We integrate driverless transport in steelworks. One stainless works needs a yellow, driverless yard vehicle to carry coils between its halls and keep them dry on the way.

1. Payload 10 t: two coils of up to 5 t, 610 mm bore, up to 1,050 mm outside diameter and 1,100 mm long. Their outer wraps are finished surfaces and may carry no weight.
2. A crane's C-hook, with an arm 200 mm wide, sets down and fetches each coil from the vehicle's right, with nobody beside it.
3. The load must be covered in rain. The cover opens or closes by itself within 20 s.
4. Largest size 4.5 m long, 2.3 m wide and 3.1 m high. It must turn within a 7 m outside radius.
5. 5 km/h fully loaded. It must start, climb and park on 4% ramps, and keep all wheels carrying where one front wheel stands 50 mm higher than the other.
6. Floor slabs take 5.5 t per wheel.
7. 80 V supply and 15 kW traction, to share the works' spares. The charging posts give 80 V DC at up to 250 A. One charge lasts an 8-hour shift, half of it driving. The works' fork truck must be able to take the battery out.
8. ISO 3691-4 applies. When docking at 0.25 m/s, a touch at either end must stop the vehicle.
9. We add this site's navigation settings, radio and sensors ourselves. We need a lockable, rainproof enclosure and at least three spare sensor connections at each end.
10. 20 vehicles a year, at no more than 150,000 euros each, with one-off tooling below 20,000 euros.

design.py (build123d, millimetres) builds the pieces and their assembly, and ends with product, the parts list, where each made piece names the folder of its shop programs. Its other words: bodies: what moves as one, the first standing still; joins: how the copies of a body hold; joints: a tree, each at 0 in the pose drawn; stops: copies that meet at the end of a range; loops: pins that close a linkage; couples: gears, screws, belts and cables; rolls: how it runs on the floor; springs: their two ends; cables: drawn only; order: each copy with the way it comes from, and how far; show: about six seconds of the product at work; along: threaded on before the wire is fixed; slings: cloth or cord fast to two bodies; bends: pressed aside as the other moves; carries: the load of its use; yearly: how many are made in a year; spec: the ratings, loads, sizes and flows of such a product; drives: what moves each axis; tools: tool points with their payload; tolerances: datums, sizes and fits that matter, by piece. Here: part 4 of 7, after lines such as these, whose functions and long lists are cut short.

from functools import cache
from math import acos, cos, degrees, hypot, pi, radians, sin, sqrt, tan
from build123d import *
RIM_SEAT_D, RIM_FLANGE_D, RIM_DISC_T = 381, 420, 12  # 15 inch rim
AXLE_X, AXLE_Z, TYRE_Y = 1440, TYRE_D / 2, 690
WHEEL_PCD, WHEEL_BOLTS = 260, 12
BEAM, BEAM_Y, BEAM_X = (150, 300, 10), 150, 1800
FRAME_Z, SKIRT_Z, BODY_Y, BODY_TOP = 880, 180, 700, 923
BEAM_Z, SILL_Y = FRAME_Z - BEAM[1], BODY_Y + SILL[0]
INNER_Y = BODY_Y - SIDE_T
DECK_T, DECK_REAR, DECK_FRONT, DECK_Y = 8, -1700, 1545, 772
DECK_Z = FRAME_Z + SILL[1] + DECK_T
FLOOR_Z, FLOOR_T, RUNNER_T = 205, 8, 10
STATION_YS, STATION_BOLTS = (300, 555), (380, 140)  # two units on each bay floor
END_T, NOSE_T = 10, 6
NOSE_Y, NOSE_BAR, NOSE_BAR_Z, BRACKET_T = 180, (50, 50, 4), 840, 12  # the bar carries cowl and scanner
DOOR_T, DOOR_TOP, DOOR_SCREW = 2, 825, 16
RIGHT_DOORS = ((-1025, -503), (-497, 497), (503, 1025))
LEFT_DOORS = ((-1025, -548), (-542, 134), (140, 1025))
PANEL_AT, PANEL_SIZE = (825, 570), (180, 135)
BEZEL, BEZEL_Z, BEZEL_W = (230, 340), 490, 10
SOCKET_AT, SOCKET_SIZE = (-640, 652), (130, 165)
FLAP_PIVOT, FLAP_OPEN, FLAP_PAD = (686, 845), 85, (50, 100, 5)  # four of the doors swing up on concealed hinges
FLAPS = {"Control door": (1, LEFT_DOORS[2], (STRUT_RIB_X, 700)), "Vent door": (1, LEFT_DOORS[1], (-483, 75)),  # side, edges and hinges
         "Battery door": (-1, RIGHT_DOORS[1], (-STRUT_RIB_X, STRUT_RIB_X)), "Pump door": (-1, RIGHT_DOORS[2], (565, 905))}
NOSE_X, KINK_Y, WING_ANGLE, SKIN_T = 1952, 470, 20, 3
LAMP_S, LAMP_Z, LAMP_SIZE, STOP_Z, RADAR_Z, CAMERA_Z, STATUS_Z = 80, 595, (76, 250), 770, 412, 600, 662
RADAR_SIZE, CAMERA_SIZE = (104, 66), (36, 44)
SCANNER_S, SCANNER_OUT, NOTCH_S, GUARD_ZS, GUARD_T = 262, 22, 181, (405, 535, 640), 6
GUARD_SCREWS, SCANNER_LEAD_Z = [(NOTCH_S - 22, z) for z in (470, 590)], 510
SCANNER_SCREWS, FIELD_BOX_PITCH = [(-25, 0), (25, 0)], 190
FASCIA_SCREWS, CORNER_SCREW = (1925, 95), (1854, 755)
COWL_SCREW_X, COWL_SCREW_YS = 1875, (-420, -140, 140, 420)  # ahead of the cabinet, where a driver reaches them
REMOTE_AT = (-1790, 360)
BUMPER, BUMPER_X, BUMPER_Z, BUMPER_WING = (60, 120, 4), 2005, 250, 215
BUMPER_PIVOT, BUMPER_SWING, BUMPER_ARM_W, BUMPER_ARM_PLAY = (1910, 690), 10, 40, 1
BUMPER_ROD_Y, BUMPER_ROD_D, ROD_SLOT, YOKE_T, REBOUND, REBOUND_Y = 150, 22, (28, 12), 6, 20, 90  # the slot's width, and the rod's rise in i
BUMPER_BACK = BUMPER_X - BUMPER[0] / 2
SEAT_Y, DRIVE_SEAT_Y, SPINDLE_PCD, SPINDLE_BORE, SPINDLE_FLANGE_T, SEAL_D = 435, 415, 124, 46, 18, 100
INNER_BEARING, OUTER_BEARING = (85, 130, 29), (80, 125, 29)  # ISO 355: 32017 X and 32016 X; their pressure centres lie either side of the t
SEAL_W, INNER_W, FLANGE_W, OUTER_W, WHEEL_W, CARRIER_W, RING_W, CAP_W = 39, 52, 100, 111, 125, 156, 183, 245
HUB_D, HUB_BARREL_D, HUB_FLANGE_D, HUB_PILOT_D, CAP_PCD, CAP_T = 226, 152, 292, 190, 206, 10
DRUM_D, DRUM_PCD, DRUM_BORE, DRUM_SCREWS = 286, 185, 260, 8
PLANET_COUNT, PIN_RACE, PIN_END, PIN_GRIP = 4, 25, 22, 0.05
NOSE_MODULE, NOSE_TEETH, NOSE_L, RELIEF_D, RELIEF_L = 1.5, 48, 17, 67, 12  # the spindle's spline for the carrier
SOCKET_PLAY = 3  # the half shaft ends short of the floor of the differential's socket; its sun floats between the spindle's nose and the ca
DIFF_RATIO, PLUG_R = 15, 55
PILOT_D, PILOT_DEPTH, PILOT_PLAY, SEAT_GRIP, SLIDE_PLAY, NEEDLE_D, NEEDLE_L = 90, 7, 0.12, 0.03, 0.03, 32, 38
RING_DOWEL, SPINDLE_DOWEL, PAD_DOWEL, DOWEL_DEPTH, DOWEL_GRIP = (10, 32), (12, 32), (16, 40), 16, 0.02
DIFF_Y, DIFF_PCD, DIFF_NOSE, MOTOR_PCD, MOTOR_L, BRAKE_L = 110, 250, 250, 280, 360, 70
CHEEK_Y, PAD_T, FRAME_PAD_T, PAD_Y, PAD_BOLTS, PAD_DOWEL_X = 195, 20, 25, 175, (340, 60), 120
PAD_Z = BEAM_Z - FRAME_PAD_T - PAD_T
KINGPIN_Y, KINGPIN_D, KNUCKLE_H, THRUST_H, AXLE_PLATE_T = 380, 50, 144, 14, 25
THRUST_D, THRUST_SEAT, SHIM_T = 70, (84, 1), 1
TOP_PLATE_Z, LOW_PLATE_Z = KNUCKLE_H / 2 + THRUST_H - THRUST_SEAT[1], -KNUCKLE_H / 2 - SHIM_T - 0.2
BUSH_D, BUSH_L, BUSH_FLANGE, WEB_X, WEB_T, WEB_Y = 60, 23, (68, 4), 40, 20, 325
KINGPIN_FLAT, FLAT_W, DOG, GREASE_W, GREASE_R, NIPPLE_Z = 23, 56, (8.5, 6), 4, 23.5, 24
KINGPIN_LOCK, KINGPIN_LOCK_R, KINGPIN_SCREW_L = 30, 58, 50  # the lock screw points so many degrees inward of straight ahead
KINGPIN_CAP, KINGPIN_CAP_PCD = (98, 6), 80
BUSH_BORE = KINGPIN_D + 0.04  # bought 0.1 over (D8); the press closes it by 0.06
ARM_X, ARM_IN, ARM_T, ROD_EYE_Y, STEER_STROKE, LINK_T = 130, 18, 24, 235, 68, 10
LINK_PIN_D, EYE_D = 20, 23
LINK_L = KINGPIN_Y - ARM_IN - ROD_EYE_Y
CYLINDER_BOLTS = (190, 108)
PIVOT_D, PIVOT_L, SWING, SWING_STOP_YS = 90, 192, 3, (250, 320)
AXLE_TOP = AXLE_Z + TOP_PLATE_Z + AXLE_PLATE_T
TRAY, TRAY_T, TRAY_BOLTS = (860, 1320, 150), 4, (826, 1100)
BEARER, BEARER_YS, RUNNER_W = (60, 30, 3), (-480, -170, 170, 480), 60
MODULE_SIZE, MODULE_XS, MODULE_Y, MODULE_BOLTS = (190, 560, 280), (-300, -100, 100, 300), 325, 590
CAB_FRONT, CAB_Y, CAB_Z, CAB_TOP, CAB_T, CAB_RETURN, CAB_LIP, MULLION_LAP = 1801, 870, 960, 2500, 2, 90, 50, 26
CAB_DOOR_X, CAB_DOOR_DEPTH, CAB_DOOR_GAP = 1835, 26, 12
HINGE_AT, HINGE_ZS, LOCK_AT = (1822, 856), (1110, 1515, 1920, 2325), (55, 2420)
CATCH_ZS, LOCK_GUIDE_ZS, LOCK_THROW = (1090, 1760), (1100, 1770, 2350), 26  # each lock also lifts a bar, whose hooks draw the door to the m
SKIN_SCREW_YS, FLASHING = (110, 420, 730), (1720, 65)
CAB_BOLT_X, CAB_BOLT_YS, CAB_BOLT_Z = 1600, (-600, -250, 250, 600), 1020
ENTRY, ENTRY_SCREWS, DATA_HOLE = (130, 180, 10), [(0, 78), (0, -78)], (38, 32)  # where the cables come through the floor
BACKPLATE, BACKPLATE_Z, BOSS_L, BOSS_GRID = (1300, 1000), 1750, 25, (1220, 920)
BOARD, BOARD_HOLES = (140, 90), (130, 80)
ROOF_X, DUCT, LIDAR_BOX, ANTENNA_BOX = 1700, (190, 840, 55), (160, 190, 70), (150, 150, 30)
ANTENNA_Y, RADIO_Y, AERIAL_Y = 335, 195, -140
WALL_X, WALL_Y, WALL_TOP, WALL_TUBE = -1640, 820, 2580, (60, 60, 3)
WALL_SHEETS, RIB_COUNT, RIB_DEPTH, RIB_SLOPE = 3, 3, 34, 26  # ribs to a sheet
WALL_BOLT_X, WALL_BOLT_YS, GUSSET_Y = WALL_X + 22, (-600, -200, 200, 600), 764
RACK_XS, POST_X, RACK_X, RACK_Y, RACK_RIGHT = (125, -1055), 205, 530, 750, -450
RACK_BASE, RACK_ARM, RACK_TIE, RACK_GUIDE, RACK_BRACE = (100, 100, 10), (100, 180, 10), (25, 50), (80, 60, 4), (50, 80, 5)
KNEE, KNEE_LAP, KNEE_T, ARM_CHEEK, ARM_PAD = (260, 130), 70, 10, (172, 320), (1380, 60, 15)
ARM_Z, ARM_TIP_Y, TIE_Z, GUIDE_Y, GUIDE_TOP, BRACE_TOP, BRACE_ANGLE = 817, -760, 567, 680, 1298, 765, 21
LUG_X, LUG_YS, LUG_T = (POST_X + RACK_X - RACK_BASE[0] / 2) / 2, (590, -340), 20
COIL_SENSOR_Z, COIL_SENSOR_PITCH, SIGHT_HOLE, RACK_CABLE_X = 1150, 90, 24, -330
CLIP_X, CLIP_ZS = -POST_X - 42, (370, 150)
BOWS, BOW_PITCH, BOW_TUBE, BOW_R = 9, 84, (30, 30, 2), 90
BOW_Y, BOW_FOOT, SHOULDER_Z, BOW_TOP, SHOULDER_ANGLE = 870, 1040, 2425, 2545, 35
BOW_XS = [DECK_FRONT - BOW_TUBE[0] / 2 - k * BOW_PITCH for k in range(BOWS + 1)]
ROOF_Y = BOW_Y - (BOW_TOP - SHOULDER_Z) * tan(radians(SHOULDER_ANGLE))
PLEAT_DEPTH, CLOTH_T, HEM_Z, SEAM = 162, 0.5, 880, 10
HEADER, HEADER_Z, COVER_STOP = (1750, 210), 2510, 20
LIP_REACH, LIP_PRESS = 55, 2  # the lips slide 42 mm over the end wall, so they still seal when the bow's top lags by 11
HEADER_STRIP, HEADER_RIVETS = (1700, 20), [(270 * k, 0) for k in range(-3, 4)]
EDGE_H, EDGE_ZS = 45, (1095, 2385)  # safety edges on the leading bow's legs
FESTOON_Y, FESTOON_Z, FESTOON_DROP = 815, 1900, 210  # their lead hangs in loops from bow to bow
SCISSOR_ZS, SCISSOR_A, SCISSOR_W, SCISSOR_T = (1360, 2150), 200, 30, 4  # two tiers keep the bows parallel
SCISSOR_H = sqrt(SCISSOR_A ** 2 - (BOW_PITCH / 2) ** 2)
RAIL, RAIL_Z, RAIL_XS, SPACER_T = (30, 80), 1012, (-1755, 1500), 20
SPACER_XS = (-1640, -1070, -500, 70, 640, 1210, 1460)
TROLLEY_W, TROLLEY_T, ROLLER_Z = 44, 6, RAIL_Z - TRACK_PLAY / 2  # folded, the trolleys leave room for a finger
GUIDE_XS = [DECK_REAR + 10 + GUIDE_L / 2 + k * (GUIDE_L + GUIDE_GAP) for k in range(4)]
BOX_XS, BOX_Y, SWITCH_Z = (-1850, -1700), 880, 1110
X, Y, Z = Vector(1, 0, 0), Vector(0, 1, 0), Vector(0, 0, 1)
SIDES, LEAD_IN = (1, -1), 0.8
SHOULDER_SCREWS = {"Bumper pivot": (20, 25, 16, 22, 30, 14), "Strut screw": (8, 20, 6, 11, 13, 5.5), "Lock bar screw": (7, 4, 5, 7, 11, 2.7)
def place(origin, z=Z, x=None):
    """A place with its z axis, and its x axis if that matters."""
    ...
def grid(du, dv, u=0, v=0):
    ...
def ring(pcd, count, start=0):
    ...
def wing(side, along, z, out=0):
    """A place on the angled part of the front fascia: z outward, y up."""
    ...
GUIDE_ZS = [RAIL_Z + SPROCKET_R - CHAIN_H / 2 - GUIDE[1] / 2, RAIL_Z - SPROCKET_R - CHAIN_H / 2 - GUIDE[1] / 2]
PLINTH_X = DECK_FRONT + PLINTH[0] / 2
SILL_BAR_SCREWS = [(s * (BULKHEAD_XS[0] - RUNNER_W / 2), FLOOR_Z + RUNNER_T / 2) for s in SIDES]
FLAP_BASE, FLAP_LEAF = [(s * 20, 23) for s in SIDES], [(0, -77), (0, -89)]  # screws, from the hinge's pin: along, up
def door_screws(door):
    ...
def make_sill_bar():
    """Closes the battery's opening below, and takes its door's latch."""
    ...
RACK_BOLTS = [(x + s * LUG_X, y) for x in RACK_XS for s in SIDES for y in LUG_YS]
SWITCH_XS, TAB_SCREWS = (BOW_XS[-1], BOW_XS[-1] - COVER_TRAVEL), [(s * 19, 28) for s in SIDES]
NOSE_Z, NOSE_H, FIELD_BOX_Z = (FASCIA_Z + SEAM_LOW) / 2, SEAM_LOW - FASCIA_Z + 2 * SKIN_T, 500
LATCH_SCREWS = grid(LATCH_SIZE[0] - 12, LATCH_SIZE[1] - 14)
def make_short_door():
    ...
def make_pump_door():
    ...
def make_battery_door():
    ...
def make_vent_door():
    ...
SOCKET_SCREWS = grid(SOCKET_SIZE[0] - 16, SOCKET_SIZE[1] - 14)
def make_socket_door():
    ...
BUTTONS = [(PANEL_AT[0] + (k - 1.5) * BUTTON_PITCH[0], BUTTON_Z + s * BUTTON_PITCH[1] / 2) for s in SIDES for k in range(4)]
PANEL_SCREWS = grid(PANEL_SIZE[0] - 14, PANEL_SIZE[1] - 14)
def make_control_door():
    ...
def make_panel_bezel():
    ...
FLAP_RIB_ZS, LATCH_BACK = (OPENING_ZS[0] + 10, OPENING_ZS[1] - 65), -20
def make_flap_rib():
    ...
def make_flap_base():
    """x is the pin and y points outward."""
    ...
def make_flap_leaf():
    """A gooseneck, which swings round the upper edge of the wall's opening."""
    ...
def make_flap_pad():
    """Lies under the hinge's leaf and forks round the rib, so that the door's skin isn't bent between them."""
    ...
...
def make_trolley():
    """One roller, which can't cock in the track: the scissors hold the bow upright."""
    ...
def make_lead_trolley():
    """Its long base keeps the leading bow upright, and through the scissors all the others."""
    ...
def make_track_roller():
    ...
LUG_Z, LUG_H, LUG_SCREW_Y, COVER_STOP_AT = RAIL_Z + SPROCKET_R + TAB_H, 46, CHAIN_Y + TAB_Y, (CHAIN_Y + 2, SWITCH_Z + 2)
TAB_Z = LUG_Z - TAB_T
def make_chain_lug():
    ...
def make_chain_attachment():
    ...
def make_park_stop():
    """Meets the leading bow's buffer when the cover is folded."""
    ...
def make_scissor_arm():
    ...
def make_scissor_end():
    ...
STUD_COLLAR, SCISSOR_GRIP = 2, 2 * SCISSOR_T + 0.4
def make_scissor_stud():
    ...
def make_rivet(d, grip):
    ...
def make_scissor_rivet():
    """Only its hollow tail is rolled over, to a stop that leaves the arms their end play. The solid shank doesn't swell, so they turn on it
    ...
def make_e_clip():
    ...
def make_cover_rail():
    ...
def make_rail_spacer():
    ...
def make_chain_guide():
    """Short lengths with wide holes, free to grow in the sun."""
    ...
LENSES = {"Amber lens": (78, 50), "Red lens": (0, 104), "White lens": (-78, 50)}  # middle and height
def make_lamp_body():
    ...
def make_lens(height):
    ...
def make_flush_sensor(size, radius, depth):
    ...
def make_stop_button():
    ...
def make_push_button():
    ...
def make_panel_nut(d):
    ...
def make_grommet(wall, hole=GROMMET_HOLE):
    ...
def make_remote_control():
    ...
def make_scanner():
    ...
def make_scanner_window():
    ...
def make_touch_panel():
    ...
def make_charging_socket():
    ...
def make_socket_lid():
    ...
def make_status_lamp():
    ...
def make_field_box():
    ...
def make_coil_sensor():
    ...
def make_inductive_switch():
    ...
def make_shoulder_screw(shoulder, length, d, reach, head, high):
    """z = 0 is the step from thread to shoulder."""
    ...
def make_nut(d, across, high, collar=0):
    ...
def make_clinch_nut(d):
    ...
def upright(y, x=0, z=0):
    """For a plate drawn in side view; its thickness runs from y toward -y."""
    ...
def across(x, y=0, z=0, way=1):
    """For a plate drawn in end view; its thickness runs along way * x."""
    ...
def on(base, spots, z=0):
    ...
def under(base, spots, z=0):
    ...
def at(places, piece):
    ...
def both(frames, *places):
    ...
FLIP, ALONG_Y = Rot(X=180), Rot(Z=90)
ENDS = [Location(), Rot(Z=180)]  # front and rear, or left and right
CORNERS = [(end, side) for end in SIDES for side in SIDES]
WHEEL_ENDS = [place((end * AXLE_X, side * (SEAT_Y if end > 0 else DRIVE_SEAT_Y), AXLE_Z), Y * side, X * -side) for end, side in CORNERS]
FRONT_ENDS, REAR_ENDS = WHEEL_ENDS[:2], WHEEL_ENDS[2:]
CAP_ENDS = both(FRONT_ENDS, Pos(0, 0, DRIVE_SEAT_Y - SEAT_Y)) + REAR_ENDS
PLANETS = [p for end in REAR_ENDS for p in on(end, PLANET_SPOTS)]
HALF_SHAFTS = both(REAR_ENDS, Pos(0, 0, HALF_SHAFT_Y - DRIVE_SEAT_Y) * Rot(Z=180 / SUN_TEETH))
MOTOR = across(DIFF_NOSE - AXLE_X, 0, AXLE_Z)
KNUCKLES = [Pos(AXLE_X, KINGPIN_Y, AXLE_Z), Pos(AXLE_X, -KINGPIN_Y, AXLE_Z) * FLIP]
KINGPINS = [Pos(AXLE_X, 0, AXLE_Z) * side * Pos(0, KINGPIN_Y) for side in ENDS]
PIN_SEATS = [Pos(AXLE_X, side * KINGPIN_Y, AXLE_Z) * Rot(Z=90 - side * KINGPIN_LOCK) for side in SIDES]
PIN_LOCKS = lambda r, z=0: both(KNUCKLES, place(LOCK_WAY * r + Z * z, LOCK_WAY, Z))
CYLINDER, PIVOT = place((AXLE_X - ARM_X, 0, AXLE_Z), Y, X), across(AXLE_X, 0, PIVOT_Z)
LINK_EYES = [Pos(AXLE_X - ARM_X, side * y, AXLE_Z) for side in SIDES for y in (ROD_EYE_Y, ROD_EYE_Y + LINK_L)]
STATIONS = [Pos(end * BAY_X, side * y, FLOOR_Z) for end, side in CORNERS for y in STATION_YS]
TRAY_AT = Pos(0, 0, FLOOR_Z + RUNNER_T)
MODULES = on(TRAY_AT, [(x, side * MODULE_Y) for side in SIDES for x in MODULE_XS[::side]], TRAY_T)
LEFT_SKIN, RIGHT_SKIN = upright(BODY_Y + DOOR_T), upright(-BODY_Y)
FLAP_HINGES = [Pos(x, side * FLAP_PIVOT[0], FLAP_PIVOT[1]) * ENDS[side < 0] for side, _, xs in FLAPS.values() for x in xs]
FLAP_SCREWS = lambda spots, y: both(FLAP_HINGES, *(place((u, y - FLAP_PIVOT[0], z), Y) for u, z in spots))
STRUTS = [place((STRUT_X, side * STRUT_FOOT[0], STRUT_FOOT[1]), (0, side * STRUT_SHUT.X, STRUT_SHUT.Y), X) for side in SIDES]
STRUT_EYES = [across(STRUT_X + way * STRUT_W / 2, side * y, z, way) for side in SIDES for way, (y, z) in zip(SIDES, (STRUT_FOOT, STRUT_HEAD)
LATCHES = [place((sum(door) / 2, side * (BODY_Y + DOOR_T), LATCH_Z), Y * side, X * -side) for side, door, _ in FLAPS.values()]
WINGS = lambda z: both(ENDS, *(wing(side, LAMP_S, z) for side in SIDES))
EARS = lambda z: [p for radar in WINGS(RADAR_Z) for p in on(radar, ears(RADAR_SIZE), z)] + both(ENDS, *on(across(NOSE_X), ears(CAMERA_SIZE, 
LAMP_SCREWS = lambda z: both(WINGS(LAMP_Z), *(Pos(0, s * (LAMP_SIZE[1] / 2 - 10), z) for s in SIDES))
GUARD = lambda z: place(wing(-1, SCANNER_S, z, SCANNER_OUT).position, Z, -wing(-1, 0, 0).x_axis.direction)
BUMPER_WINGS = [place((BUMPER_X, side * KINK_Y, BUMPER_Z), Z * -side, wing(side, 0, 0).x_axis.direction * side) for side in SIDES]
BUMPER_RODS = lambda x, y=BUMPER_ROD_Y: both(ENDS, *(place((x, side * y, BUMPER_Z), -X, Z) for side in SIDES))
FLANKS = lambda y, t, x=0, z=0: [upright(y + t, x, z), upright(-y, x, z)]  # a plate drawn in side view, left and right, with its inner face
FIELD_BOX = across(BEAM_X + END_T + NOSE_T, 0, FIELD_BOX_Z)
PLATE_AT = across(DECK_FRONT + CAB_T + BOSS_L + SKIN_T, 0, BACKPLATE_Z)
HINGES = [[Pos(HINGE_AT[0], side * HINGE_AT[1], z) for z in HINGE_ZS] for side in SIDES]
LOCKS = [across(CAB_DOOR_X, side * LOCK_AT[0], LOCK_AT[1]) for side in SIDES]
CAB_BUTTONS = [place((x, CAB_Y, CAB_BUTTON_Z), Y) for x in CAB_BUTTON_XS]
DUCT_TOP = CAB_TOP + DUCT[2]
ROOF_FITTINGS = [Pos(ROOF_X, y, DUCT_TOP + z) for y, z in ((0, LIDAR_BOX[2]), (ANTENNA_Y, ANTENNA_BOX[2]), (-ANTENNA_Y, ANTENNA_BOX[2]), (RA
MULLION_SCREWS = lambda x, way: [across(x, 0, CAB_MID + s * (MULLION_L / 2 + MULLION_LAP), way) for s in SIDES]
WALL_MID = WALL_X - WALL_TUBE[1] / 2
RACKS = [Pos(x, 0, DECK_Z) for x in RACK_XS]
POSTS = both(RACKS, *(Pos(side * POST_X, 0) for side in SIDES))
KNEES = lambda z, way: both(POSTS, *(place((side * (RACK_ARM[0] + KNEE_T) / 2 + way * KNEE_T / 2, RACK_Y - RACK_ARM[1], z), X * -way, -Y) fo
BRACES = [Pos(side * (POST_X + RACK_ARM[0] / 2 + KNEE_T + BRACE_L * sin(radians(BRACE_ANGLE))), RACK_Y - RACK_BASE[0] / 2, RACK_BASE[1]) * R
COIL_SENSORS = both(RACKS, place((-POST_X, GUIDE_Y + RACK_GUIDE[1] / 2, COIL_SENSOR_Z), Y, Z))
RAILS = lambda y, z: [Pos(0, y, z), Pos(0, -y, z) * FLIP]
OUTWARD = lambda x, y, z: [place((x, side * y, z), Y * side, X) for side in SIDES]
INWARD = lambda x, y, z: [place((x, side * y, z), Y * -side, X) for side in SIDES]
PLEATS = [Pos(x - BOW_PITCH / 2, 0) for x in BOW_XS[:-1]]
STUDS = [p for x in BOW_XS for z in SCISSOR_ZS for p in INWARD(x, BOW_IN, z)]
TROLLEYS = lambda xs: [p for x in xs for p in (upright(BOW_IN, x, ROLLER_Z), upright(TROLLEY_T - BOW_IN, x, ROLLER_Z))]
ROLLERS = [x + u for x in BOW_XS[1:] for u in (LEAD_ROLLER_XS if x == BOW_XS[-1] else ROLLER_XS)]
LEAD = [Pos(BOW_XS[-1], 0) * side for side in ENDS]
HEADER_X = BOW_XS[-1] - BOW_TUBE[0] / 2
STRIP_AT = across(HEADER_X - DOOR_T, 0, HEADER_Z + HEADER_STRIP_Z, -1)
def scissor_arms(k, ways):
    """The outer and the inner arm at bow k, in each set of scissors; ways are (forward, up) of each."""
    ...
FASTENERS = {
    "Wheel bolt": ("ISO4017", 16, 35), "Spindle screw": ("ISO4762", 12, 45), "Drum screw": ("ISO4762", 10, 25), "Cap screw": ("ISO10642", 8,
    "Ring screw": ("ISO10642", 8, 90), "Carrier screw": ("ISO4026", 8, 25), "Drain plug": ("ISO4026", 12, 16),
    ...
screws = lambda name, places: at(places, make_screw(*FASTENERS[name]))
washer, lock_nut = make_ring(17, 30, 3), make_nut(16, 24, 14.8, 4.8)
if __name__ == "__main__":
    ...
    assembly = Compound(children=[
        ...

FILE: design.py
        *screws("Wheel bolt", [p for end in WHEEL_ENDS for p in on(end, ring(WHEEL_PCD, WHEEL_BOLTS), WHEEL_W + RIM_DISC_T)]),  # Wheel bolt
        *at(WHEEL_ENDS, make_spindle()),  # Spindle
        *at([p for end in REAR_ENDS for p in on(end, SPINDLE_DOWELS, -DOWEL_DEPTH)], make_dowel(*SPINDLE_DOWEL)),  # Spindle dowel
        *at(WHEEL_ENDS, make_drum_brake()),  # Drum brake
        *screws("Spindle screw", [p for end in WHEEL_ENDS for p in on(end, SPINDLE_BOLTS, 24)]),  # Spindle screw
        *at(WHEEL_ENDS, make_hub()),  # Hub
        *at(WHEEL_ENDS, make_brake_drum()),  # Brake drum
        *screws("Drum screw", [p for end in WHEEL_ENDS for p in under(end, ring(DRUM_PCD, DRUM_SCREWS), FLANGE_W - 12)]),  # Drum screw
        *at(both(WHEEL_ENDS, Pos(0, 0, SEAL_W)), make_ring(SEAL_D, INNER_BEARING[1], 12)),  # Hub seal
        *at(both(WHEEL_ENDS, Pos(0, 0, INNER_W)), make_bearing_cone(INNER_BEARING)),  # Inner cone
        *at(both(WHEEL_ENDS, Pos(0, 0, INNER_W)), make_bearing_cup(INNER_BEARING)),  # Inner cup
        *at(both(WHEEL_ENDS, Pos(0, 0, NUT_W) * FLIP), make_bearing_cone(OUTER_BEARING)),  # Outer cone
        *at(both(WHEEL_ENDS, Pos(0, 0, NUT_W) * FLIP), make_bearing_cup(OUTER_BEARING)),  # Outer cup
        *at(both(WHEEL_ENDS, Pos(0, 0, NUT_W)), make_lock_nut()),  # Spindle nut
        *at(FRONT_ENDS, make_hub_spacer()),  # Hub spacer
        *at(REAR_ENDS, make_ring_gear()),  # Ring gear
        *at([p for end in REAR_ENDS for p in on(end, RING_DOWELS, RING_W - DOWEL_DEPTH)], make_dowel(*RING_DOWEL)),  # Ring dowel
        *at(CAP_ENDS, make_hub_cap()),  # Hub cap
        *screws("Cap screw", [p for end in CAP_ENDS[:2] for p in on(end, CAP_SCREWS, CAP_W + CAP_T)]),  # Cap screw
        *screws("Ring screw", [p for end in REAR_ENDS for p in on(end, CAP_SCREWS, CAP_W + CAP_T)]),  # Ring screw
        *at(both(CAP_ENDS, Pos(PLUG_R, 0, CAP_W + CAP_T)), make_ring(10.2, 16, 1)),  # Plug seal
        *screws("Oil plug", both(CAP_ENDS, Pos(PLUG_R, 0, CAP_W + CAP_T + 1))),  # Oil plug
        *screws("Drain plug", both(WHEEL_ENDS, radial(HUB_D / 2 - 1))),  # Drain plug
        *at(both(REAR_ENDS, Pos(0, 0, CARRIER_W)), make_planet_carrier()),  # Planet carrier
        *screws("Carrier screw", both(REAR_ENDS, radial(RELIEF_D / 2 + FASTENERS["Carrier screw"][2]))),  # Carrier screw
        *at(both(PLANETS, Pos(0, 0, CARRIER_W)), make_planet_pin()),  # Planet pin

        *at([p * Pos(0, 0, PLANET_W) for p in PLANETS], make_planet()),  # Planet
        *at(both(PLANETS, Pos(0, 0, PLANET_W + NEEDLE_Z)), make_ring(PIN_RACE + 0.02, NEEDLE_D, NEEDLE_L)),  # Needle bearing
        *at(both(HALF_SHAFTS, Pos(0, 0, SOCKET_PLAY)), make_half_shaft()),  # Half shaft

        *at(both(REAR_ENDS, Pos(0, 0, TUBE_YS[0] - DRIVE_SEAT_Y)), make_axle_tube()),  # Axle tube
        *at(both(REAR_ENDS, Pos(0, 0, DIFF_Y - DRIVE_SEAT_Y)), make_inner_flange()),  # Inner flange
        *at(REAR_ENDS, make_outer_flange()),  # Outer flange
        *at(both(REAR_ENDS, Pos(0, 0, CHEEK_Y - DRIVE_SEAT_Y)), make_axle_cheek()),  # Axle cheek
        *at([Pos(-AXLE_X, side * PAD_Y, PAD_Z) for side in SIDES], make_axle_pad()),  # Axle pad
        *screws("Axle bolt", [p for side in SIDES for p in under(Pos(-AXLE_X, side * PAD_Y), grid(*PAD_BOLTS), PAD_Z)]),  # Axle bolt
        *screws("Flange screw", [p for end in REAR_ENDS for p in on(end, DIFF_BOLTS, TUBE_YS[0] - DRIVE_SEAT_Y)]),  # Flange screw
        place((-AXLE_X, 0, AXLE_Z), Y, X) * make_differential_case(),  # Differential case-1
        *at(HALF_SHAFTS, make_differential_output()),  # Differential output
        MOTOR * make_differential_input(),  # Differential input-1
        MOTOR * make_motor_stator(),  # Traction stator-1
        MOTOR * make_motor_rotor(),  # Traction rotor-1
        *screws("Motor screw", on(MOTOR, MOTOR_BOLTS, 18)),  # Motor screw
        MOTOR * Pos(0, 0, MOTOR_L) * make_motor_brake(),  # Parking brake-1
        MOTOR * Pos(0, 0, MOTOR_L) * make_brake_disc(),  # Parking brake disc-1
        *screws("Brake screw", on(MOTOR, BRAKE_SCREWS, MOTOR_L + BRAKE_L)),  # Brake screw
        MOTOR * Pos(0, 0, MOTOR_L + BRAKE_L) * make_motor_encoder(),  # Motor encoder-1
        *screws("Encoder screw", on(MOTOR, ENCODER_SCREWS, MOTOR_L + BRAKE_L + 3)),  # Encoder screw

        Pos(AXLE_X, 0, AXLE_Z + TOP_PLATE_Z) * make_axle_top_plate(),  # Axle top plate-1
        Pos(AXLE_X, 0, AXLE_Z + LOW_PLATE_Z - AXLE_PLATE_T) * make_axle_low_plate(),  # Axle low plate-1
        *at([across(AXLE_X + way * WEB_X, 0, AXLE_Z, way) for way in SIDES], make_axle_web()),  # Axle web
        PIVOT * Pos(0, 0, -PIVOT_L / 2) * make_pivot_tube(),  # Pivot tube-1
        *at([PIVOT * turn * Pos(0, 0, -PIVOT_L / 2) for turn in (FLIP, Location())] + both(KINGPINS, Pos(0, 0, AXLE_TOP - AXLE_Z) * FLIP), make_axle_bush()),  # Axle bush
        *at(both(KINGPINS, Pos(0, 0, LOW_PLATE_Z - AXLE_PLATE_T)), make_ring(BUSH_BORE, BUSH_D, AXLE_PLATE_T)),  # Low bush
        PIVOT * Pos(0, 0, -PIVOT_SPAN / 2) * make_pivot_pin(),  # Pivot pin-1
        PIVOT * Pos(0, 0, PIVOT_SPAN / 2) * make_pivot_washer(),  # Pivot washer-1
        *screws("Pivot bolt", [PIVOT * Pos(0, 0, PIVOT_SPAN / 2 + 10)]),  # Pivot bolt
        *at(KNUCKLES, make_knuckle()),  # Knuckle
        *at(PIN_SEATS, make_kingpin()),  # Kingpin
        *at(PIN_LOCKS(KINGPIN_FLAT), make_kingpin_screw()),  # Kingpin screw
        *at(PIN_LOCKS(KINGPIN_LOCK_R), make_nut(12, 18, 6)),  # Kingpin nut
        *at(PIN_LOCKS(KINGPIN_LOCK_R, NIPPLE_Z), make_grease_nipple()),  # Grease nipple
        *at(both(KINGPINS, Pos(0, 0, LOW_PLATE_Z - AXLE_PLATE_T) * FLIP), make_kingpin_cap()),  # Kingpin cap
        *screws("Kingpin cap screw", [p for pin in KINGPINS for p in under(pin, KINGPIN_CAP_SCREWS, LOW_PLATE_Z - AXLE_PLATE_T - KINGPIN_CAP[1])]),  # Kingpin cap screw
        *at(both(KINGPINS, Pos(0, 0, LOW_PLATE_Z)), make_ring(KINGPIN_D + 0.1, 62, SHIM_T)),  # Kingpin shim
        *at(both(KINGPINS, Pos(0, 0, KNUCKLE_H / 2)), make_ring(KINGPIN_D, THRUST_D, THRUST_H / 2)),  # Thrust shaft washer
        *at(both(KINGPINS, Pos(0, 0, GREASE_Z)), make_ring(KINGPIN_D + 0.1, THRUST_D, THRUST_H / 2)),  # Thrust housing washer
        *at(both(KINGPINS, Pos(0, 0, KNUCKLE_H / 2)), make_thrust_seal()),  # Thrust seal
        *at(both(KINGPINS, Pos(0, 0, AXLE_TOP - AXLE_Z)), make_steering_encoder()),  # Steering encoder
        *at(both(KINGPINS, Pos(0, 0, AXLE_TOP - AXLE_Z)), make_magnet()),  # Encoder magnet
        *screws("Sensor screw", [p for pin in KINGPINS for p in on(pin, ENCODER_TAB, AXLE_TOP - AXLE_Z + 6)]),  # Sensor screw
        CYLINDER * make_steering_cylinder(),  # Steering cylinder-1
        CYLINDER * make_steering_rod(),  # Steering rod-1
        *screws("Cylinder screw", on(across(AXLE_X - WEB_X - WEB_T - 25, 0, AXLE_Z, -1), grid(*CYLINDER_BOLTS))),  # Cylinder screw
        *at([Pos(AXLE_X - ARM_X, side * (ROD_EYE_Y + LINK_L / 2), AXLE_Z + z) * ALONG_Y for side in SIDES for z in (LINK_GRIP / 2 - LINK_T, -LINK_GRIP / 2)], make_steering_link()),  # Steering link
        *at(both(LINK_EYES, Pos(0, 0, -ARM_T / 2)), make_ring(LINK_PIN_D, EYE_D + 0.04, ARM_T)),  # Link bush
        *at(both(LINK_EYES, Pos(0, 0, LINK_GRIP / 2)), make_link_pin()),  # Link pin
        *at(both(LINK_EYES, Pos(0, 0, -LINK_GRIP / 2) * FLIP), washer),  # Link washer
        *at(both(LINK_EYES, Pos(0, 0, -LINK_GRIP / 2 - 3) * FLIP), lock_nut),  # Link nut

        TRAY_AT * make_battery_tray(),  # Battery tray-1
        *at(on(TRAY_AT, [(0, y) for y in BEARER_YS], -BEARER[1] / 2), make_tray_bearer()),  # Tray bearer
        *at(MODULES, make_battery_module()),  # Battery module
        *screws("Module screw", [p for module in MODULES for p in on(module, [(0, s * MODULE_BOLTS / 2) for s in SIDES], 6)]),  # Module screw
        *at([p for module in MODULES for p in under(module, [(0, s * MODULE_BOLTS / 2) for s in SIDES], -TRAY_T)], make_nut(8, 13, 6.8, 2.4)),  # Module nut
        *at(under(Location(), grid(*TRAY_BOLTS), FLOOR_Z), make_nut(10, 16, 8.4, 3)),  # Tray nut
        *screws("Tray bolt", on(TRAY_AT, grid(*TRAY_BOLTS), TRAY_T)),  # Tray bolt
        STATIONS[0] * make_power_unit(260, 160, 90),  # Battery monitor-1
        STATIONS[1] * make_power_unit(340, 180, 230),  # Power box-1
        STATIONS[2] * make_brake_actuator(),  # Brake actuator-1
        STATIONS[3] * make_power_pack(),  # Power pack-1
        STATIONS[4] * make_power_unit(280, 160, 100, 8),  # Converter-1
        STATIONS[5] * make_power_unit(330, 170, 200),  # Buffer battery-1
        STATIONS[6] * make_power_unit(340, 180, 130, 9),  # Traction inverter-1
        STATIONS[7] * make_power_unit(240, 160, 100, 8),  # Pump inverter-1
        *screws("Unit screw", [p for station in STATIONS for p in on(station, grid(*STATION_BOLTS), 6)]),  # Unit screw

        RIGHT_SKIN * make_short_door(),  # Short door-1
        RIGHT_SKIN * make_pump_door(),  # Pump door-1
        RIGHT_SKIN * make_battery_door(),  # Battery door-1
        LEFT_SKIN * make_socket_door(),  # Socket door-1
        LEFT_SKIN * make_vent_door(),  # Vent door-1
        LEFT_SKIN * make_control_door(),  # Control door-1
        *screws("Door screw", under(LEFT_SKIN, door_screws(LEFT_DOORS[0])) + on(RIGHT_SKIN, door_screws(RIGHT_DOORS[0]), DOOR_T)),  # Door screw
        *at([place((x, side * (BODY_Y - STIFFENER[0] / 2), FLAP_RIB_ZS[0]), X, Z) for side, _, xs in FLAPS.values() for x in xs], make_flap_rib()),  # Flap rib
        *at(both(FLAP_HINGES, upright(BODY_Y - FLAP_PIVOT[0])), make_flap_pad()),  # Flap pad
        *at(FLAP_HINGES, make_flap_base()),  # Flap base
        *at(FLAP_HINGES, make_flap_leaf()),  # Flap leaf
        *screws("Flap base screw", FLAP_SCREWS(FLAP_BASE, BODY_Y)),  # Flap base screw
        *screws("Flap leaf screw", FLAP_SCREWS(FLAP_LEAF, BODY_Y + DOOR_T)),  # Flap leaf screw
        *at(STRUT_EYES, make_strut_lug()),  # Strut lug
        *at(STRUTS, make_strut_rod()),  # Strut rod
        *at(STRUTS, make_strut_tube()),  # Strut tube
        *at(both(STRUT_EYES, FLIP), make_shoulder_screw(*SHOULDER_SCREWS["Strut screw"])),  # Strut screw
        LEFT_SKIN * Pos(PANEL_AT[0], BEZEL_Z, -DOOR_T) * make_panel_bezel(),  # Panel bezel-1
        *at(LATCHES, make_latch_dish()),  # Latch dish
        *at(LATCHES, make_latch_cam()),  # Latch cam
        *at(LATCHES, make_latch_tongue()),  # Latch tongue
        *screws("Latch screw", [p for latch in LATCHES for p in on(latch, LATCH_SCREWS, 2)]),  # Latch screw
        *at([p for latch in LATCHES for p in under(latch, LATCH_SCREWS, -DOOR_T)], make_clinch_nut(4)),  # Latch nut
        upright(-INNER_Y) * make_sill_bar(),  # Sill bar-1
        *screws("Sill bar screw", on(RIGHT_SKIN, SILL_BAR_SCREWS)),  # Sill bar screw
        LEFT_SKIN * Pos(*PANEL_AT) * FLIP * make_touch_panel(),  # Touch panel-1
        *screws("Panel screw", under(LEFT_SKIN * Pos(*PANEL_AT), PANEL_SCREWS, -6)),  # Panel screw
        *at(under(LEFT_SKIN, BUTTONS), make_push_button()),  # Push button
        *at(on(LEFT_SKIN, BUTTONS, DOOR_T) + both(WINGS(STOP_Z), Pos(0, 0, -SKIN_T) * FLIP), make_panel_nut(22)),  # Button nut
        LEFT_SKIN * Pos(*SOCKET_AT) * FLIP * make_charging_socket(),  # Charging socket-1
        LEFT_SKIN * Pos(*SOCKET_AT) * FLIP * make_socket_lid(),  # Socket lid-1
        *screws("Socket screw", under(LEFT_SKIN * Pos(*SOCKET_AT), SOCKET_SCREWS, -3)),  # Socket screw
        *at(on(LEFT_SKIN * Pos(*PANEL_AT), PANEL_SCREWS, DOOR_T) + on(LEFT_SKIN * Pos(*SOCKET_AT), SOCKET_SCREWS, DOOR_T), make_clinch_nut(4)),  # Door nut

        *at(both(ENDS, across(NOSE_X, way=-1)), make_fascia()),  # Fascia
        *screws("Fascia screw", both(ENDS, *(Pos(FASCIA_SCREWS[0], s * FASCIA_SCREWS[1], NOSE_Z) * turn * Pos(0, 0, NOSE_H / 2 + SKIN_T) for turn in (Location(), FLIP) for s in SIDES))),  # Fascia screw
        *screws("Corner screw", both(ENDS, *OUTWARD(CORNER_SCREW[0], BODY_Y, CORNER_SCREW[1]))),  # Corner screw
        *at(both(ENDS, Pos(0, 0, BODY_TOP - SKIN_T)), make_cowl()),  # Cowl
        *screws("Cowl screw", both(ENDS, *(Pos(COWL_SCREW_X, y, BODY_TOP) for y in COWL_SCREW_YS))),  # Cowl screw
        Pos(*REMOTE_AT, BODY_TOP) * make_remote_control(),  # Remote control-1
        *at(WINGS(LAMP_Z), make_lamp_body()),  # Lamp body
        *at(both(WINGS(LAMP_Z), Pos(0, LENSES["Amber lens"][0], 8)), make_lens(LENSES["Amber lens"][1])),  # Amber lens
        *at(both(WINGS(LAMP_Z), Pos(0, LENSES["Red lens"][0], 8)), make_lens(LENSES["Red lens"][1])),  # Red lens
        *at(both(WINGS(LAMP_Z), Pos(0, LENSES["White lens"][0], 8)), make_lens(LENSES["White lens"][1])),  # White lens
        *screws("Lamp screw", LAMP_SCREWS(8)),  # Lamp screw
        *at(both(LAMP_SCREWS(-SKIN_T), FLIP), make_clinch_nut(5)),  # Lamp nut
        *at(WINGS(STOP_Z), make_stop_button()),  # Stop button
        *at(WINGS(RADAR_Z), make_flush_sensor(RADAR_SIZE, 4, 16)),  # Radar
        *at(both(ENDS, across(NOSE_X, 0, CAMERA_Z)), make_flush_sensor(CAMERA_SIZE, 3, 35)),  # Camera
        *at(both(ENDS, across(NOSE_X, 0, STATUS_Z)), make_status_lamp()),  # Status lamp
        *at(both(ENDS, across(NOSE_X - SKIN_T, 0, STATUS_Z, -1)), make_panel_nut(8)),  # Status nut
        *screws("Ear screw", EARS(2)),  # Ear screw
        *at(both(EARS(-SKIN_T), FLIP), make_clinch_nut(4)),  # Ear nut
        *at(both(ENDS, wing(-1, 0, 0)), make_scanner_plate()),  # Scanner plate
        *screws("Guard screw", both(ENDS, *(wing(-1, *spot, GUARD_T) for spot in GUARD_SCREWS))),  # Guard screw
        *at(both(ENDS, GUARD(GUARD_ZS[0])), make_scanner_shelf()),  # Scanner shelf
        *at(both(ENDS, *map(GUARD, GUARD_ZS[1:])), make_scanner_guard()),  # Scanner guard
        *at(both(ENDS, GUARD(GUARD_ZS[0] + GUARD_T)), make_scanner()),  # Scanner
        *at(both(ENDS, GUARD(GUARD_ZS[0] + GUARD_T)), make_scanner_window()),  # Scanner window
        *screws("Scanner screw", both(ENDS, *under(GUARD(GUARD_ZS[0]), SCANNER_SCREWS))),  # Scanner screw
        *at(both(ENDS, FIELD_BOX), make_field_box()),  # Field box
        *screws("Field box screw", both(ENDS, *(FIELD_BOX * Pos(s * FIELD_BOX_PITCH / 2, 0, 11) for s in SIDES))),  # Field box screw
        *at(both(ENDS, Pos(BUMPER_X, 0, BUMPER_Z) * Rot(Z=-90)), make_bumper_bar()),  # Bumper bar
        *at(both(ENDS, *BUMPER_WINGS), make_bumper_wing()),  # Bumper wing
        *at(both(ENDS, *(p * across(BUMPER_WING) for p in BUMPER_WINGS)), make_bumper_cap()),  # Bumper cap
        *at(BUMPER_RODS(BUMPER_BACK), make_bumper_rod()),  # Bumper rod
        *at(BUMPER_RODS(BUMPER_BACK), make_bumper_sleeve()),  # Bumper sleeve
        *at(both(ENDS, *FLANKS(NOSE_Y, PAD_T, *BUMPER_PIVOT)), make_bumper_lug()),  # Bumper lug
        *at(both(ENDS, *FLANKS(BUMPER_ARM_Y, PAD_T, *BUMPER_PIVOT)), make_bumper_arm()),  # Bumper arm
        *at(both(ENDS, *FLANKS(BUMPER_ARM_Y, PAD_T, *BUMPER_PIVOT)), make_ring(LINK_PIN_D + 0.04, EYE_D + 0.04, PAD_T)),  # Bumper bush
        *at(both(ENDS, *OUTWARD(BUMPER_PIVOT[0], NOSE_Y + PAD_T, BUMPER_PIVOT[1])), make_shoulder_screw(*SHOULDER_SCREWS["Bumper pivot"])),  # Bumper pivot
        *at(BUMPER_RODS(BUMPER_BACK), make_bumper_spring()),  # Bumper spring
        *at(both(ENDS, across(YOKE_X, 0, BUMPER_Z, -1)), make_bumper_yoke()),  # Bumper yoke
        *at(both(BUMPER_RODS(YOKE_X, REBOUND_Y), FLIP), make_buffer(20, REBOUND, 6, 8)),  # Bumper buffer
        *at(BUMPER_RODS(YOKE_X - YOKE_T), washer),  # Bumper washer
        *at(BUMPER_RODS(YOKE_X - YOKE_T - 3), lock_nut),  # Bumper nut
        *at(both(ENDS, across(YOKE_X + 18, 0, BUMPER_Z, -1)), make_inductive_switch()),  # Bumper switch

        across(DECK_FRONT, 0, CAB_MID) * make_cabinet_shell(),  # Cabinet shell-1
        Pos(DECK_FRONT, 0, CAB_Z) * make_cabinet_floor(),  # Cabinet floor-1
        Pos(DECK_FRONT, 0, CAB_TOP) * FLIP * make_cabinet_roof(),  # Cabinet roof-1
        across(DECK_FRONT, 0, CAB_TOP) * make_roof_flashing(),  # Roof flashing-1
        across(DECK_FRONT, FESTOON_Y, FESTOON_Z) * make_grommet(CAB_T),  # Cabinet grommet-1
        place((CAB_FRONT - 2 * SKIN_T, 0, CAB_MID), X, Z) * make_mullion(),  # Mullion-1
        *screws("Mullion screw", MULLION_SCREWS(CAB_FRONT, 1)),  # Mullion screw
        *at(MULLION_SCREWS(CAB_FRONT - 2 * SKIN_T, -1), make_clinch_nut(5)),  # Mullion nut
        *at([Pos(DECK_FRONT, y, CAB_Z + SKIN_T) for y in CAB_BOLT_YS], make_floor_bar()),  # Floor bar
        *screws("Cabinet bolt", [Pos(CAB_BOLT_X, y, CAB_Z + SKIN_T + PAD_T) for y in CAB_BOLT_YS]),  # Cabinet bolt
        *screws("Cabinet back bolt", [across(DECK_FRONT + CAB_T, y, CAB_BOLT_Z) for y in CAB_BOLT_YS]),  # Cabinet back bolt
        Pos(PLINTH_X, 0, CAB_Z + SKIN_T) * make_cable_entry(),  # Cable entry-1
        *screws("Entry screw", on(Pos(PLINTH_X, 0, CAB_Z + SKIN_T), ENTRY_SCREWS, ENTRY[2])),  # Entry screw
        across(CAB_DOOR_X, CAB_Y - CAB_DOOR_W / 2, CAB_MID, -1) * make_left_cabinet_door(),  # Left cabinet door-1
        across(CAB_DOOR_X, CAB_DOOR_W / 2 - CAB_Y, CAB_MID, -1) * make_right_cabinet_door(),  # Right cabinet door-1
        *at(HINGES[0], make_hinge_base(1)),  # Left hinge base
        *at(HINGES[0], make_hinge_leaf(1)),  # Left hinge leaf
        *at(HINGES[1], make_hinge_base(-1)),  # Right hinge base
        *at(HINGES[1], make_hinge_leaf(-1)),  # Right hinge leaf
        *screws("Hinge screw", [across(x, side * (HINGE_AT[1] + y), z + up) for x, spots in ((CAB_FRONT + 4, HINGE_FOOT), (CAB_DOOR_X, HINGE_LEAF)) for side in SIDES for z in HINGE_ZS for y, up in spots]),  # Hinge screw
        *at([across(CAB_FRONT - CAB_T, side * (HINGE_AT[1] + y), z + up, -1) for side in SIDES for z in HINGE_ZS for y, up in HINGE_FOOT], make_clinch_nut(5)),  # Hinge nut
        *at(LOCKS, make_lock_barrel()),  # Lock barrel
        *at(LOCKS, make_lock_cam()),  # Lock cam
        *at(both(LOCKS, Pos(0, 0, -CAB_T) * FLIP), make_panel_nut(19)),  # Lock nut
        *at(both(LOCKS, Pos(0, 0, LOCK_BACK) * Rot(Y=180)), make_lock_tongue()),  # Lock tongue
        *screws("Tongue screw", both(LOCKS, Pos(0, 0, LOCK_BACK - 6) * FLIP) + both(LATCHES, Pos(0, 0, LATCH_BACK - 4) * FLIP)),  # Tongue screw
        *at([across(CAB_FRONT + SEAL[1] / 2, 0, z) for z in SEAL_ZS], make_door_seal()),  # Door seal
        *at([place((CAB_FRONT + SEAL[1] / 2, side * SEAL_YS[1], CAB_MID), X, Z) for side in SIDES], make_side_seal()),  # Side seal
        *at([place((STIFFENER_X, 0, z), X, Y * side) for side in SIDES for z in SEAL_ZS], make_door_stiffener()),  # Door stiffener
        *screws("Skin screw", [across(CAB_DOOR_X, side * y, z) for side in SIDES for z in SEAL_ZS for y in SKIN_SCREW_YS]),  # Skin screw
        *at([place((STIFFENER_X, side * SEAL_YS[1], SEAL_ZS[0] - STIFFENER[0] / 2), X, Z) for side in SIDES], make_door_post()),  # Door post
        *at([place((STIFFENER_X, side * (SEAL_YS[0] + STIFFENER[0] / 2), 0), Y * side, Z) for side in SIDES] + [place((CAB_FRONT - 2 * SKIN_T - STIFFENER[0] / 2, 0, 0), -X, Z)], make_centre_post()),  # Centre post
        *at(FLANKS(LOCK_BAR_Y, SKIN_T), make_lock_bar()),  # Lock bar
        *at([across(LOCK_YOKE_X - SKIN_T * (side > 0), side * LOCK_AT[0], LOCK_AT[1], side) for side in SIDES], make_lock_yoke()),  # Lock yoke
        *at([OUTWARD(STIFFENER_X, SEAL_YS[0] + STIFFENER[0], z)[side] for side in (0, 1) for z in LOCK_GUIDE_ZS], make_shoulder_screw(*SHOULDER_SCREWS["Lock bar screw"])),  # Lock bar screw
        *at(CAB_BUTTONS, make_push_button()),  # Push button
        *at(both(CAB_BUTTONS, Pos(0, 0, -CAB_T) * FLIP), make_panel_nut(22)),  # Button nut
        place((CAB_FRONT - SKIN_T + CENTRE_SEAL[2] / 2, 0, CAB_MID), X, Z) * make_centre_seal(),  # Centre seal-1
        *at(on(PLATE_AT, grid(*BOSS_GRID), -SKIN_T - BOSS_L), make_backplate_boss()),  # Backplate boss
        PLATE_AT * Pos(0, 0, -SKIN_T) * make_backplate(),  # Backplate-1
        *screws("Backplate screw", on(PLATE_AT, grid(*BOSS_GRID))),  # Backplate screw
        PLATE_AT * Pos(*DEVICES["Navigation computer"][0]) * make_device(DEVICES["Navigation computer"][1]),  # Navigation computer-1
        PLATE_AT * Pos(*DEVICES["Satellite receiver"][0]) * make_device(DEVICES["Satellite receiver"][1]),  # Satellite receiver-1
        PLATE_AT * Pos(*DEVICES["Radio router"][0]) * make_device(DEVICES["Radio router"][1]),  # Radio router-1
        PLATE_AT * Pos(*DEVICES["Vehicle controller"][0]) * make_device(DEVICES["Vehicle controller"][1]),  # Vehicle controller-1
        PLATE_AT * Pos(*DEVICES["Cover motor driver"][0]) * make_device(DEVICES["Cover motor driver"][1]),  # Cover motor driver-1
        PLATE_AT * Pos(*DEVICES["Remote receiver"][0]) * make_device(DEVICES["Remote receiver"][1]),  # Remote receiver-1
        PLATE_AT * Pos(*DIN_AT) * make_mounting_rail(),  # Mounting rail-1
        *screws("Device screw", on(PLATE_AT, DEVICE_SCREWS, 3) + on(PLATE_AT, DIN_SCREWS, 1)),  # Device screw
        *at(under(PLATE_AT, DEVICE_SCREWS + DIN_SCREWS, -SKIN_T), make_clinch_nut(5)),  # Device nut
        PLATE_AT * Pos(RAIL_DEVICES["Safety controller"][0], DIN_AT[1]) * make_rail_device(RAIL_DEVICES["Safety controller"][1]),  # Safety controller-1
        PLATE_AT * Pos(RAIL_DEVICES["Speed monitor"][0], DIN_AT[1]) * make_rail_device(RAIL_DEVICES["Speed monitor"][1]),  # Speed monitor-1
        PLATE_AT * Pos(RAIL_DEVICES["Network switch"][0], DIN_AT[1]) * make_rail_device(RAIL_DEVICES["Network switch"][1]),  # Network switch-1
        PLATE_AT * Pos(RAIL_DEVICES["Terminal blocks"][0], DIN_AT[1]) * make_rail_device(RAIL_DEVICES["Terminal blocks"][1]),  # Terminal blocks-1

        PLATE_AT * Pos(RAIL_DEVICES["Cover contactors"][0], DIN_AT[1]) * make_rail_device(RAIL_DEVICES["Cover contactors"][1]),  # Cover contactors-1
        PLATE_AT * Pos(RAIL_DEVICES["Brake relay"][0], DIN_AT[1]) * make_rail_device(RAIL_DEVICES["Brake relay"][1]),  # Brake relay-1
        *at(on(PLATE_AT, grid(*BOARD_HOLES, *BOARD_AT)), make_board_spacer()),  # Board spacer
        PLATE_AT * Pos(*BOARD_AT, 10) * make_interface_board(),  # Interface board-1
        *screws("Board screw", on(PLATE_AT, grid(*BOARD_HOLES, *BOARD_AT), 11.6)),  # Board screw
        Pos(ROOF_X, 0, DUCT_TOP) * FLIP * make_roof_duct(),  # Roof duct-1
        Pos(ROOF_X, 0, DUCT_TOP + LIDAR_BOX[2]) * FLIP * make_lidar_box(),  # Lidar box-1
        *at([Pos(ROOF_X, side * ANTENNA_Y, DUCT_TOP + ANTENNA_BOX[2]) * FLIP for side in SIDES], make_antenna_box()),  # Antenna box
        ROOF_FITTINGS[0] * make_lidar(),  # Lidar-1
        *at(ROOF_FITTINGS[1:3], make_satellite_antenna()),  # Satellite antenna
        *at(ROOF_FITTINGS[3:5], make_radio_antenna()),  # Radio antenna
        ROOF_FITTINGS[5] * make_aerial(),  # Aerial-1
        *at(both(ROOF_FITTINGS, Pos(0, 0, -SKIN_T) * FLIP), make_panel_nut(16)),  # Roof nut

        *at([place((WALL_MID, side * (WALL_Y - WALL_TUBE[0] / 2), DECK_Z), X * -side, Z) for side in SIDES], make_wall_post()),  # Wall post
        *at([place((WALL_MID, 0, DECK_Z + WALL_H / 2 + way * (WALL_H - WALL_TUBE[0]) / 2), X * way, Y) for way in SIDES], make_wall_rail()),  # Wall rail
        *at([across(WALL_MID - RIB_DEPTH / 2, (k + 0.5) * SHEET_W - WALL_IN, DECK_Z + WALL_TUBE[0]) for k in range(WALL_SHEETS)], make_wall_sheet()),  # Wall sheet
        *at([across(DECK_FRONT - CAB_T / 2, (k + 0.5) * SHEET_W - WALL_IN, DECK_Z + 20, -1) for k in range(WALL_SHEETS)], make_wall_sheet()),  # Wall sheet
        Pos(WALL_X, 0, DECK_Z) * make_wall_foot(),  # Wall foot-1
        *at([upright(y, WALL_X, DECK_Z) for y in (GUSSET_Y + DECK_T, -GUSSET_Y)], make_wall_gusset()),  # Wall gusset
        *screws("Wall bolt", [Pos(WALL_BOLT_X, y, DECK_Z + END_T) for y in WALL_BOLT_YS]),  # Wall bolt
        Pos(SWITCH_XS[0], -DECK_Y, DECK_Z) * make_switch_tab(),  # Switch tab-1
        *screws("Tab screw", on(Pos(SWITCH_XS[0], -DECK_Y, DECK_Z), TAB_SCREWS, SKIN_T)),  # Tab screw
        *at([upright(-GUSSET_Y, x, SWITCH_Z) for x in SWITCH_XS], make_inductive_switch()),  # End switch
        *at([place((x, t - DECK_Y, SWITCH_Z), Y, Z) for x, t in zip(SWITCH_XS, (SKIN_T, DECK_T))] + both(ENDS, across(BEAM_X + END_T, 0, BUMPER_Z)), make_panel_nut(18)),  # Switch nut

        *at(both(RACKS, *(Pos(-RACK_X, y - RACK_BASE[0] / 2, RACK_BASE[1] / 2) for y in (RACK_Y, RACK_RIGHT))), make_rack_base()),  # Rack base
        *at(both(RACKS, *(across(way * RACK_X, y - RACK_BASE[0] / 2, RACK_BASE[1] / 2, way) for y in (RACK_Y, RACK_RIGHT) for way in SIDES)), make_base_cap()),  # Base cap
        *at(both(RACKS, *(Pos(side * x, RACK_RIGHT, RACK_BASE[1] / 2) * ALONG_Y for side in SIDES for x in (POST_X, RACK_X - RACK_BASE[0] / 2))), make_rack_sleeper()),  # Rack sleeper
        *at(on(Location(), RACK_BOLTS, DECK_Z), make_rack_lug()),  # Rack lug
        *screws("Rack bolt", on(Location(), RACK_BOLTS, DECK_Z + LUG_T)),  # Rack bolt
        *at(both(POSTS, place((0, POST_Y, RACK_BASE[1]), Y, Z)), make_rack_post()),  # Rack post
        *at(both(POSTS, Pos(0, ARM_TIP_Y, ARM_Z + RACK_ARM[1] / 2) * ALONG_Y), make_rack_arm()),  # Rack arm
        *at(both(POSTS, upright(RACK_Y + DECK_T, 0, ARM_Z + RACK_ARM[1] / 2), upright(ARM_TIP_Y, 0, ARM_Z + RACK_ARM[1] / 2)), make_arm_cap()),  # Arm cap
        *at(both(RACKS, Pos(0, RACK_Y - RACK_BASE[0] / 2, TIE_Z)), make_rack_tie()),  # Rack tie
        *at(both(RACKS, *BRACES), make_rack_brace()),  # Rack brace
        *at(both(POSTS, upright(RACK_Y + DECK_T)), make_post_plate()),  # Post plate
        *at(both(POSTS, across(-DECK_T / 2, RACK_Y + DECK_T, RACK_BASE[1] + 5)), make_post_rib()),  # Post rib
        *at(KNEES(RACK_BASE[1], 1), make_rack_knee()),  # Rack knee
        *at(KNEES(ARM_Z, -1), make_arm_cheek()),  # Arm cheek
        *at(both(POSTS, Pos(0, ARM_TIP_Y + 10 + ARM_PAD[0] / 2, ARM_TOP + ARM_PAD[2] / 2) * ALONG_Y), make_arm_pad()),  # Arm pad
        *at(both(RACKS, *(place((CLIP_X, RACK_Y + DECK_T, z), Y) for z in CLIP_ZS)), make_cable_clip()),  # Cable clip
        *at(both(POSTS, place((0, GUIDE_Y, ARM_TOP), Y, Z)), make_guide_post()),  # Guide post
        *at(both(POSTS, Pos(0, GUIDE_Y, GUIDE_TOP)), make_guide_cap()),  # Guide cap
        *at(both(RACKS, *(place((side * (POST_X + RACK_ARM[0] / 2), GUIDE_Y + side * DECK_T / 2, 0), Y * -side, X * side) for side in SIDES)), make_guide_plate()),  # Guide plate
        *at(COIL_SENSORS, make_coil_sensor()),  # Coil sensor
        *screws("Coil sensor screw", both(COIL_SENSORS, *(Pos(s * COIL_SENSOR_PITCH / 2, 0, 4) for s in SIDES))),  # Coil sensor screw

        *at([Pos(x, 0) for x in BOW_XS], make_bow()),  # Bow
        *at(TROLLEYS(BOW_XS[1:-1]), make_trolley()),  # Trolley
        *at(TROLLEYS(BOW_XS[-1:]), make_lead_trolley()),  # Lead trolley
        *at([p for x in ROLLERS for p in INWARD(x, BOW_IN - TROLLEY_T, ROLLER_Z)], make_track_roller()),  # Track roller
        *at([p for x in ROLLERS for p in OUTWARD(x, BOW_IN, ROLLER_Z)], make_nut(10, 16, 8.4, 3)),  # Roller nut
        *at(both(PLEATS, *both(ENDS, place((0, BOW_Y, HEM_Z), Y, -X))), make_side_pleat()),  # Side pleat
        *at(both(PLEATS, *both(ENDS, Pos(0, BOW_Y, SHOULDER_Z) * Rot(X=SHOULDER_ANGLE) * place((0, 0, 0), Y, -X))), make_shoulder_pleat()),  # Shoulder pleat
        *at(both(PLEATS, place((0, ROOF_Y, BOW_TOP), Z, -X)), make_roof_pleat()),  # Roof pleat
        across(HEADER_X, 0, HEADER_Z, -1) * make_header(),  # Header-1
        STRIP_AT * make_header_strip(),  # Header strip-1
        *at(on(STRIP_AT, HEADER_RIVETS, SKIN_T), make_rivet(5, SKIN_T + DOOR_T)),  # Header rivet
        Pos(HEADER_X - DOOR_T, 0, WALL_TOP) * ALONG_Y * make_cover_lip(),  # Cover lip-1
        *at([place((HEADER_X - DOOR_T, side * WALL_Y, WALL_TOP - LIP_PRESS - CORNER_LIP_L / 2), Y * side, Z * -side) for side in SIDES], make_corner_lip()),  # Corner lip
        *at([place((HEADER_X, side * BOW_LINE[0][0], EDGE_ZS[0]), Z, -X) for side in SIDES], make_safety_edge()),  # Safety edge
        *at([across(BOW_XS[-1] - side * PAD_T / 2, way=side) for side in SIDES], make_chain_lug()),  # Chain lug
        *at(both(LEAD, Pos(0, 0, TAB_Z)), make_chain_attachment()),  # Chain attachment
        *screws("Lug screw", both(LEAD, Pos(0, LUG_SCREW_Y, LUG_Z + LUG_H))),  # Lug screw
        *at(both(LEAD, Pos(0, LUG_SCREW_Y, TAB_Z) * FLIP), make_nut(4, 7, 3.2, 1.8)),  # Lug nut
        *at([across(BOW_XS[-1] - way * PAD_T / 2, side * COVER_STOP_AT[0], COVER_STOP_AT[1], -way) for way, side in CORNERS], make_buffer(20, COVER_STOP, 6, 8)),  # Cover stop
        *at([across(BOW_XS[-1] + PAD_T / 2 + COVER_STOP + END_T * (side < 0), 0, DECK_Z, side) for side in SIDES], make_park_stop()),  # Park stop
        *at(STUDS, make_scissor_stud()),  # Scissor stud
        *at(both(STUDS, Pos(0, 0, STUD_COLLAR + SCISSOR_GRIP)), make_e_clip()),  # Scissor clip
        *at([p for k in range(1, BOWS) for p in scissor_arms(k, ((-1, 1), (1, 1)))], make_scissor_arm()),  # Scissor arm
        *at(scissor_arms(0, ((-1, 1), (-1, -1))) + scissor_arms(BOWS, ((1, -1), (1, 1))), make_scissor_end()),  # Scissor end
        *at([OUTWARD(x - BOW_PITCH / 2, BOW_IN - STUD_COLLAR + 0.1, z + up * SCISSOR_H)[side] for x in BOW_XS[:-1] for z in SCISSOR_ZS for side in (0, 1) for up in SIDES], make_scissor_rivet()),  # Scissor rivet
        *at(RAILS(RAIL_Y, RAIL_Z), make_cover_rail()),  # Cover rail
        *at([OUTWARD(x, SILL_Y, RAIL_Z)[side] for side in (0, 1) for x in SPACER_XS], make_rail_spacer()),  # Rail spacer
        *screws("Rail screw", [OUTWARD(x, RAIL_Y + 4, RAIL_Z)[side] for side in (0, 1) for x in SPACER_XS]),  # Rail screw
        *at([Pos(x, 0) * RAILS(SILL_Y, z)[side] for side in (0, 1) for z in GUIDE_ZS for x in GUIDE_XS], make_chain_guide()),  # Chain guide
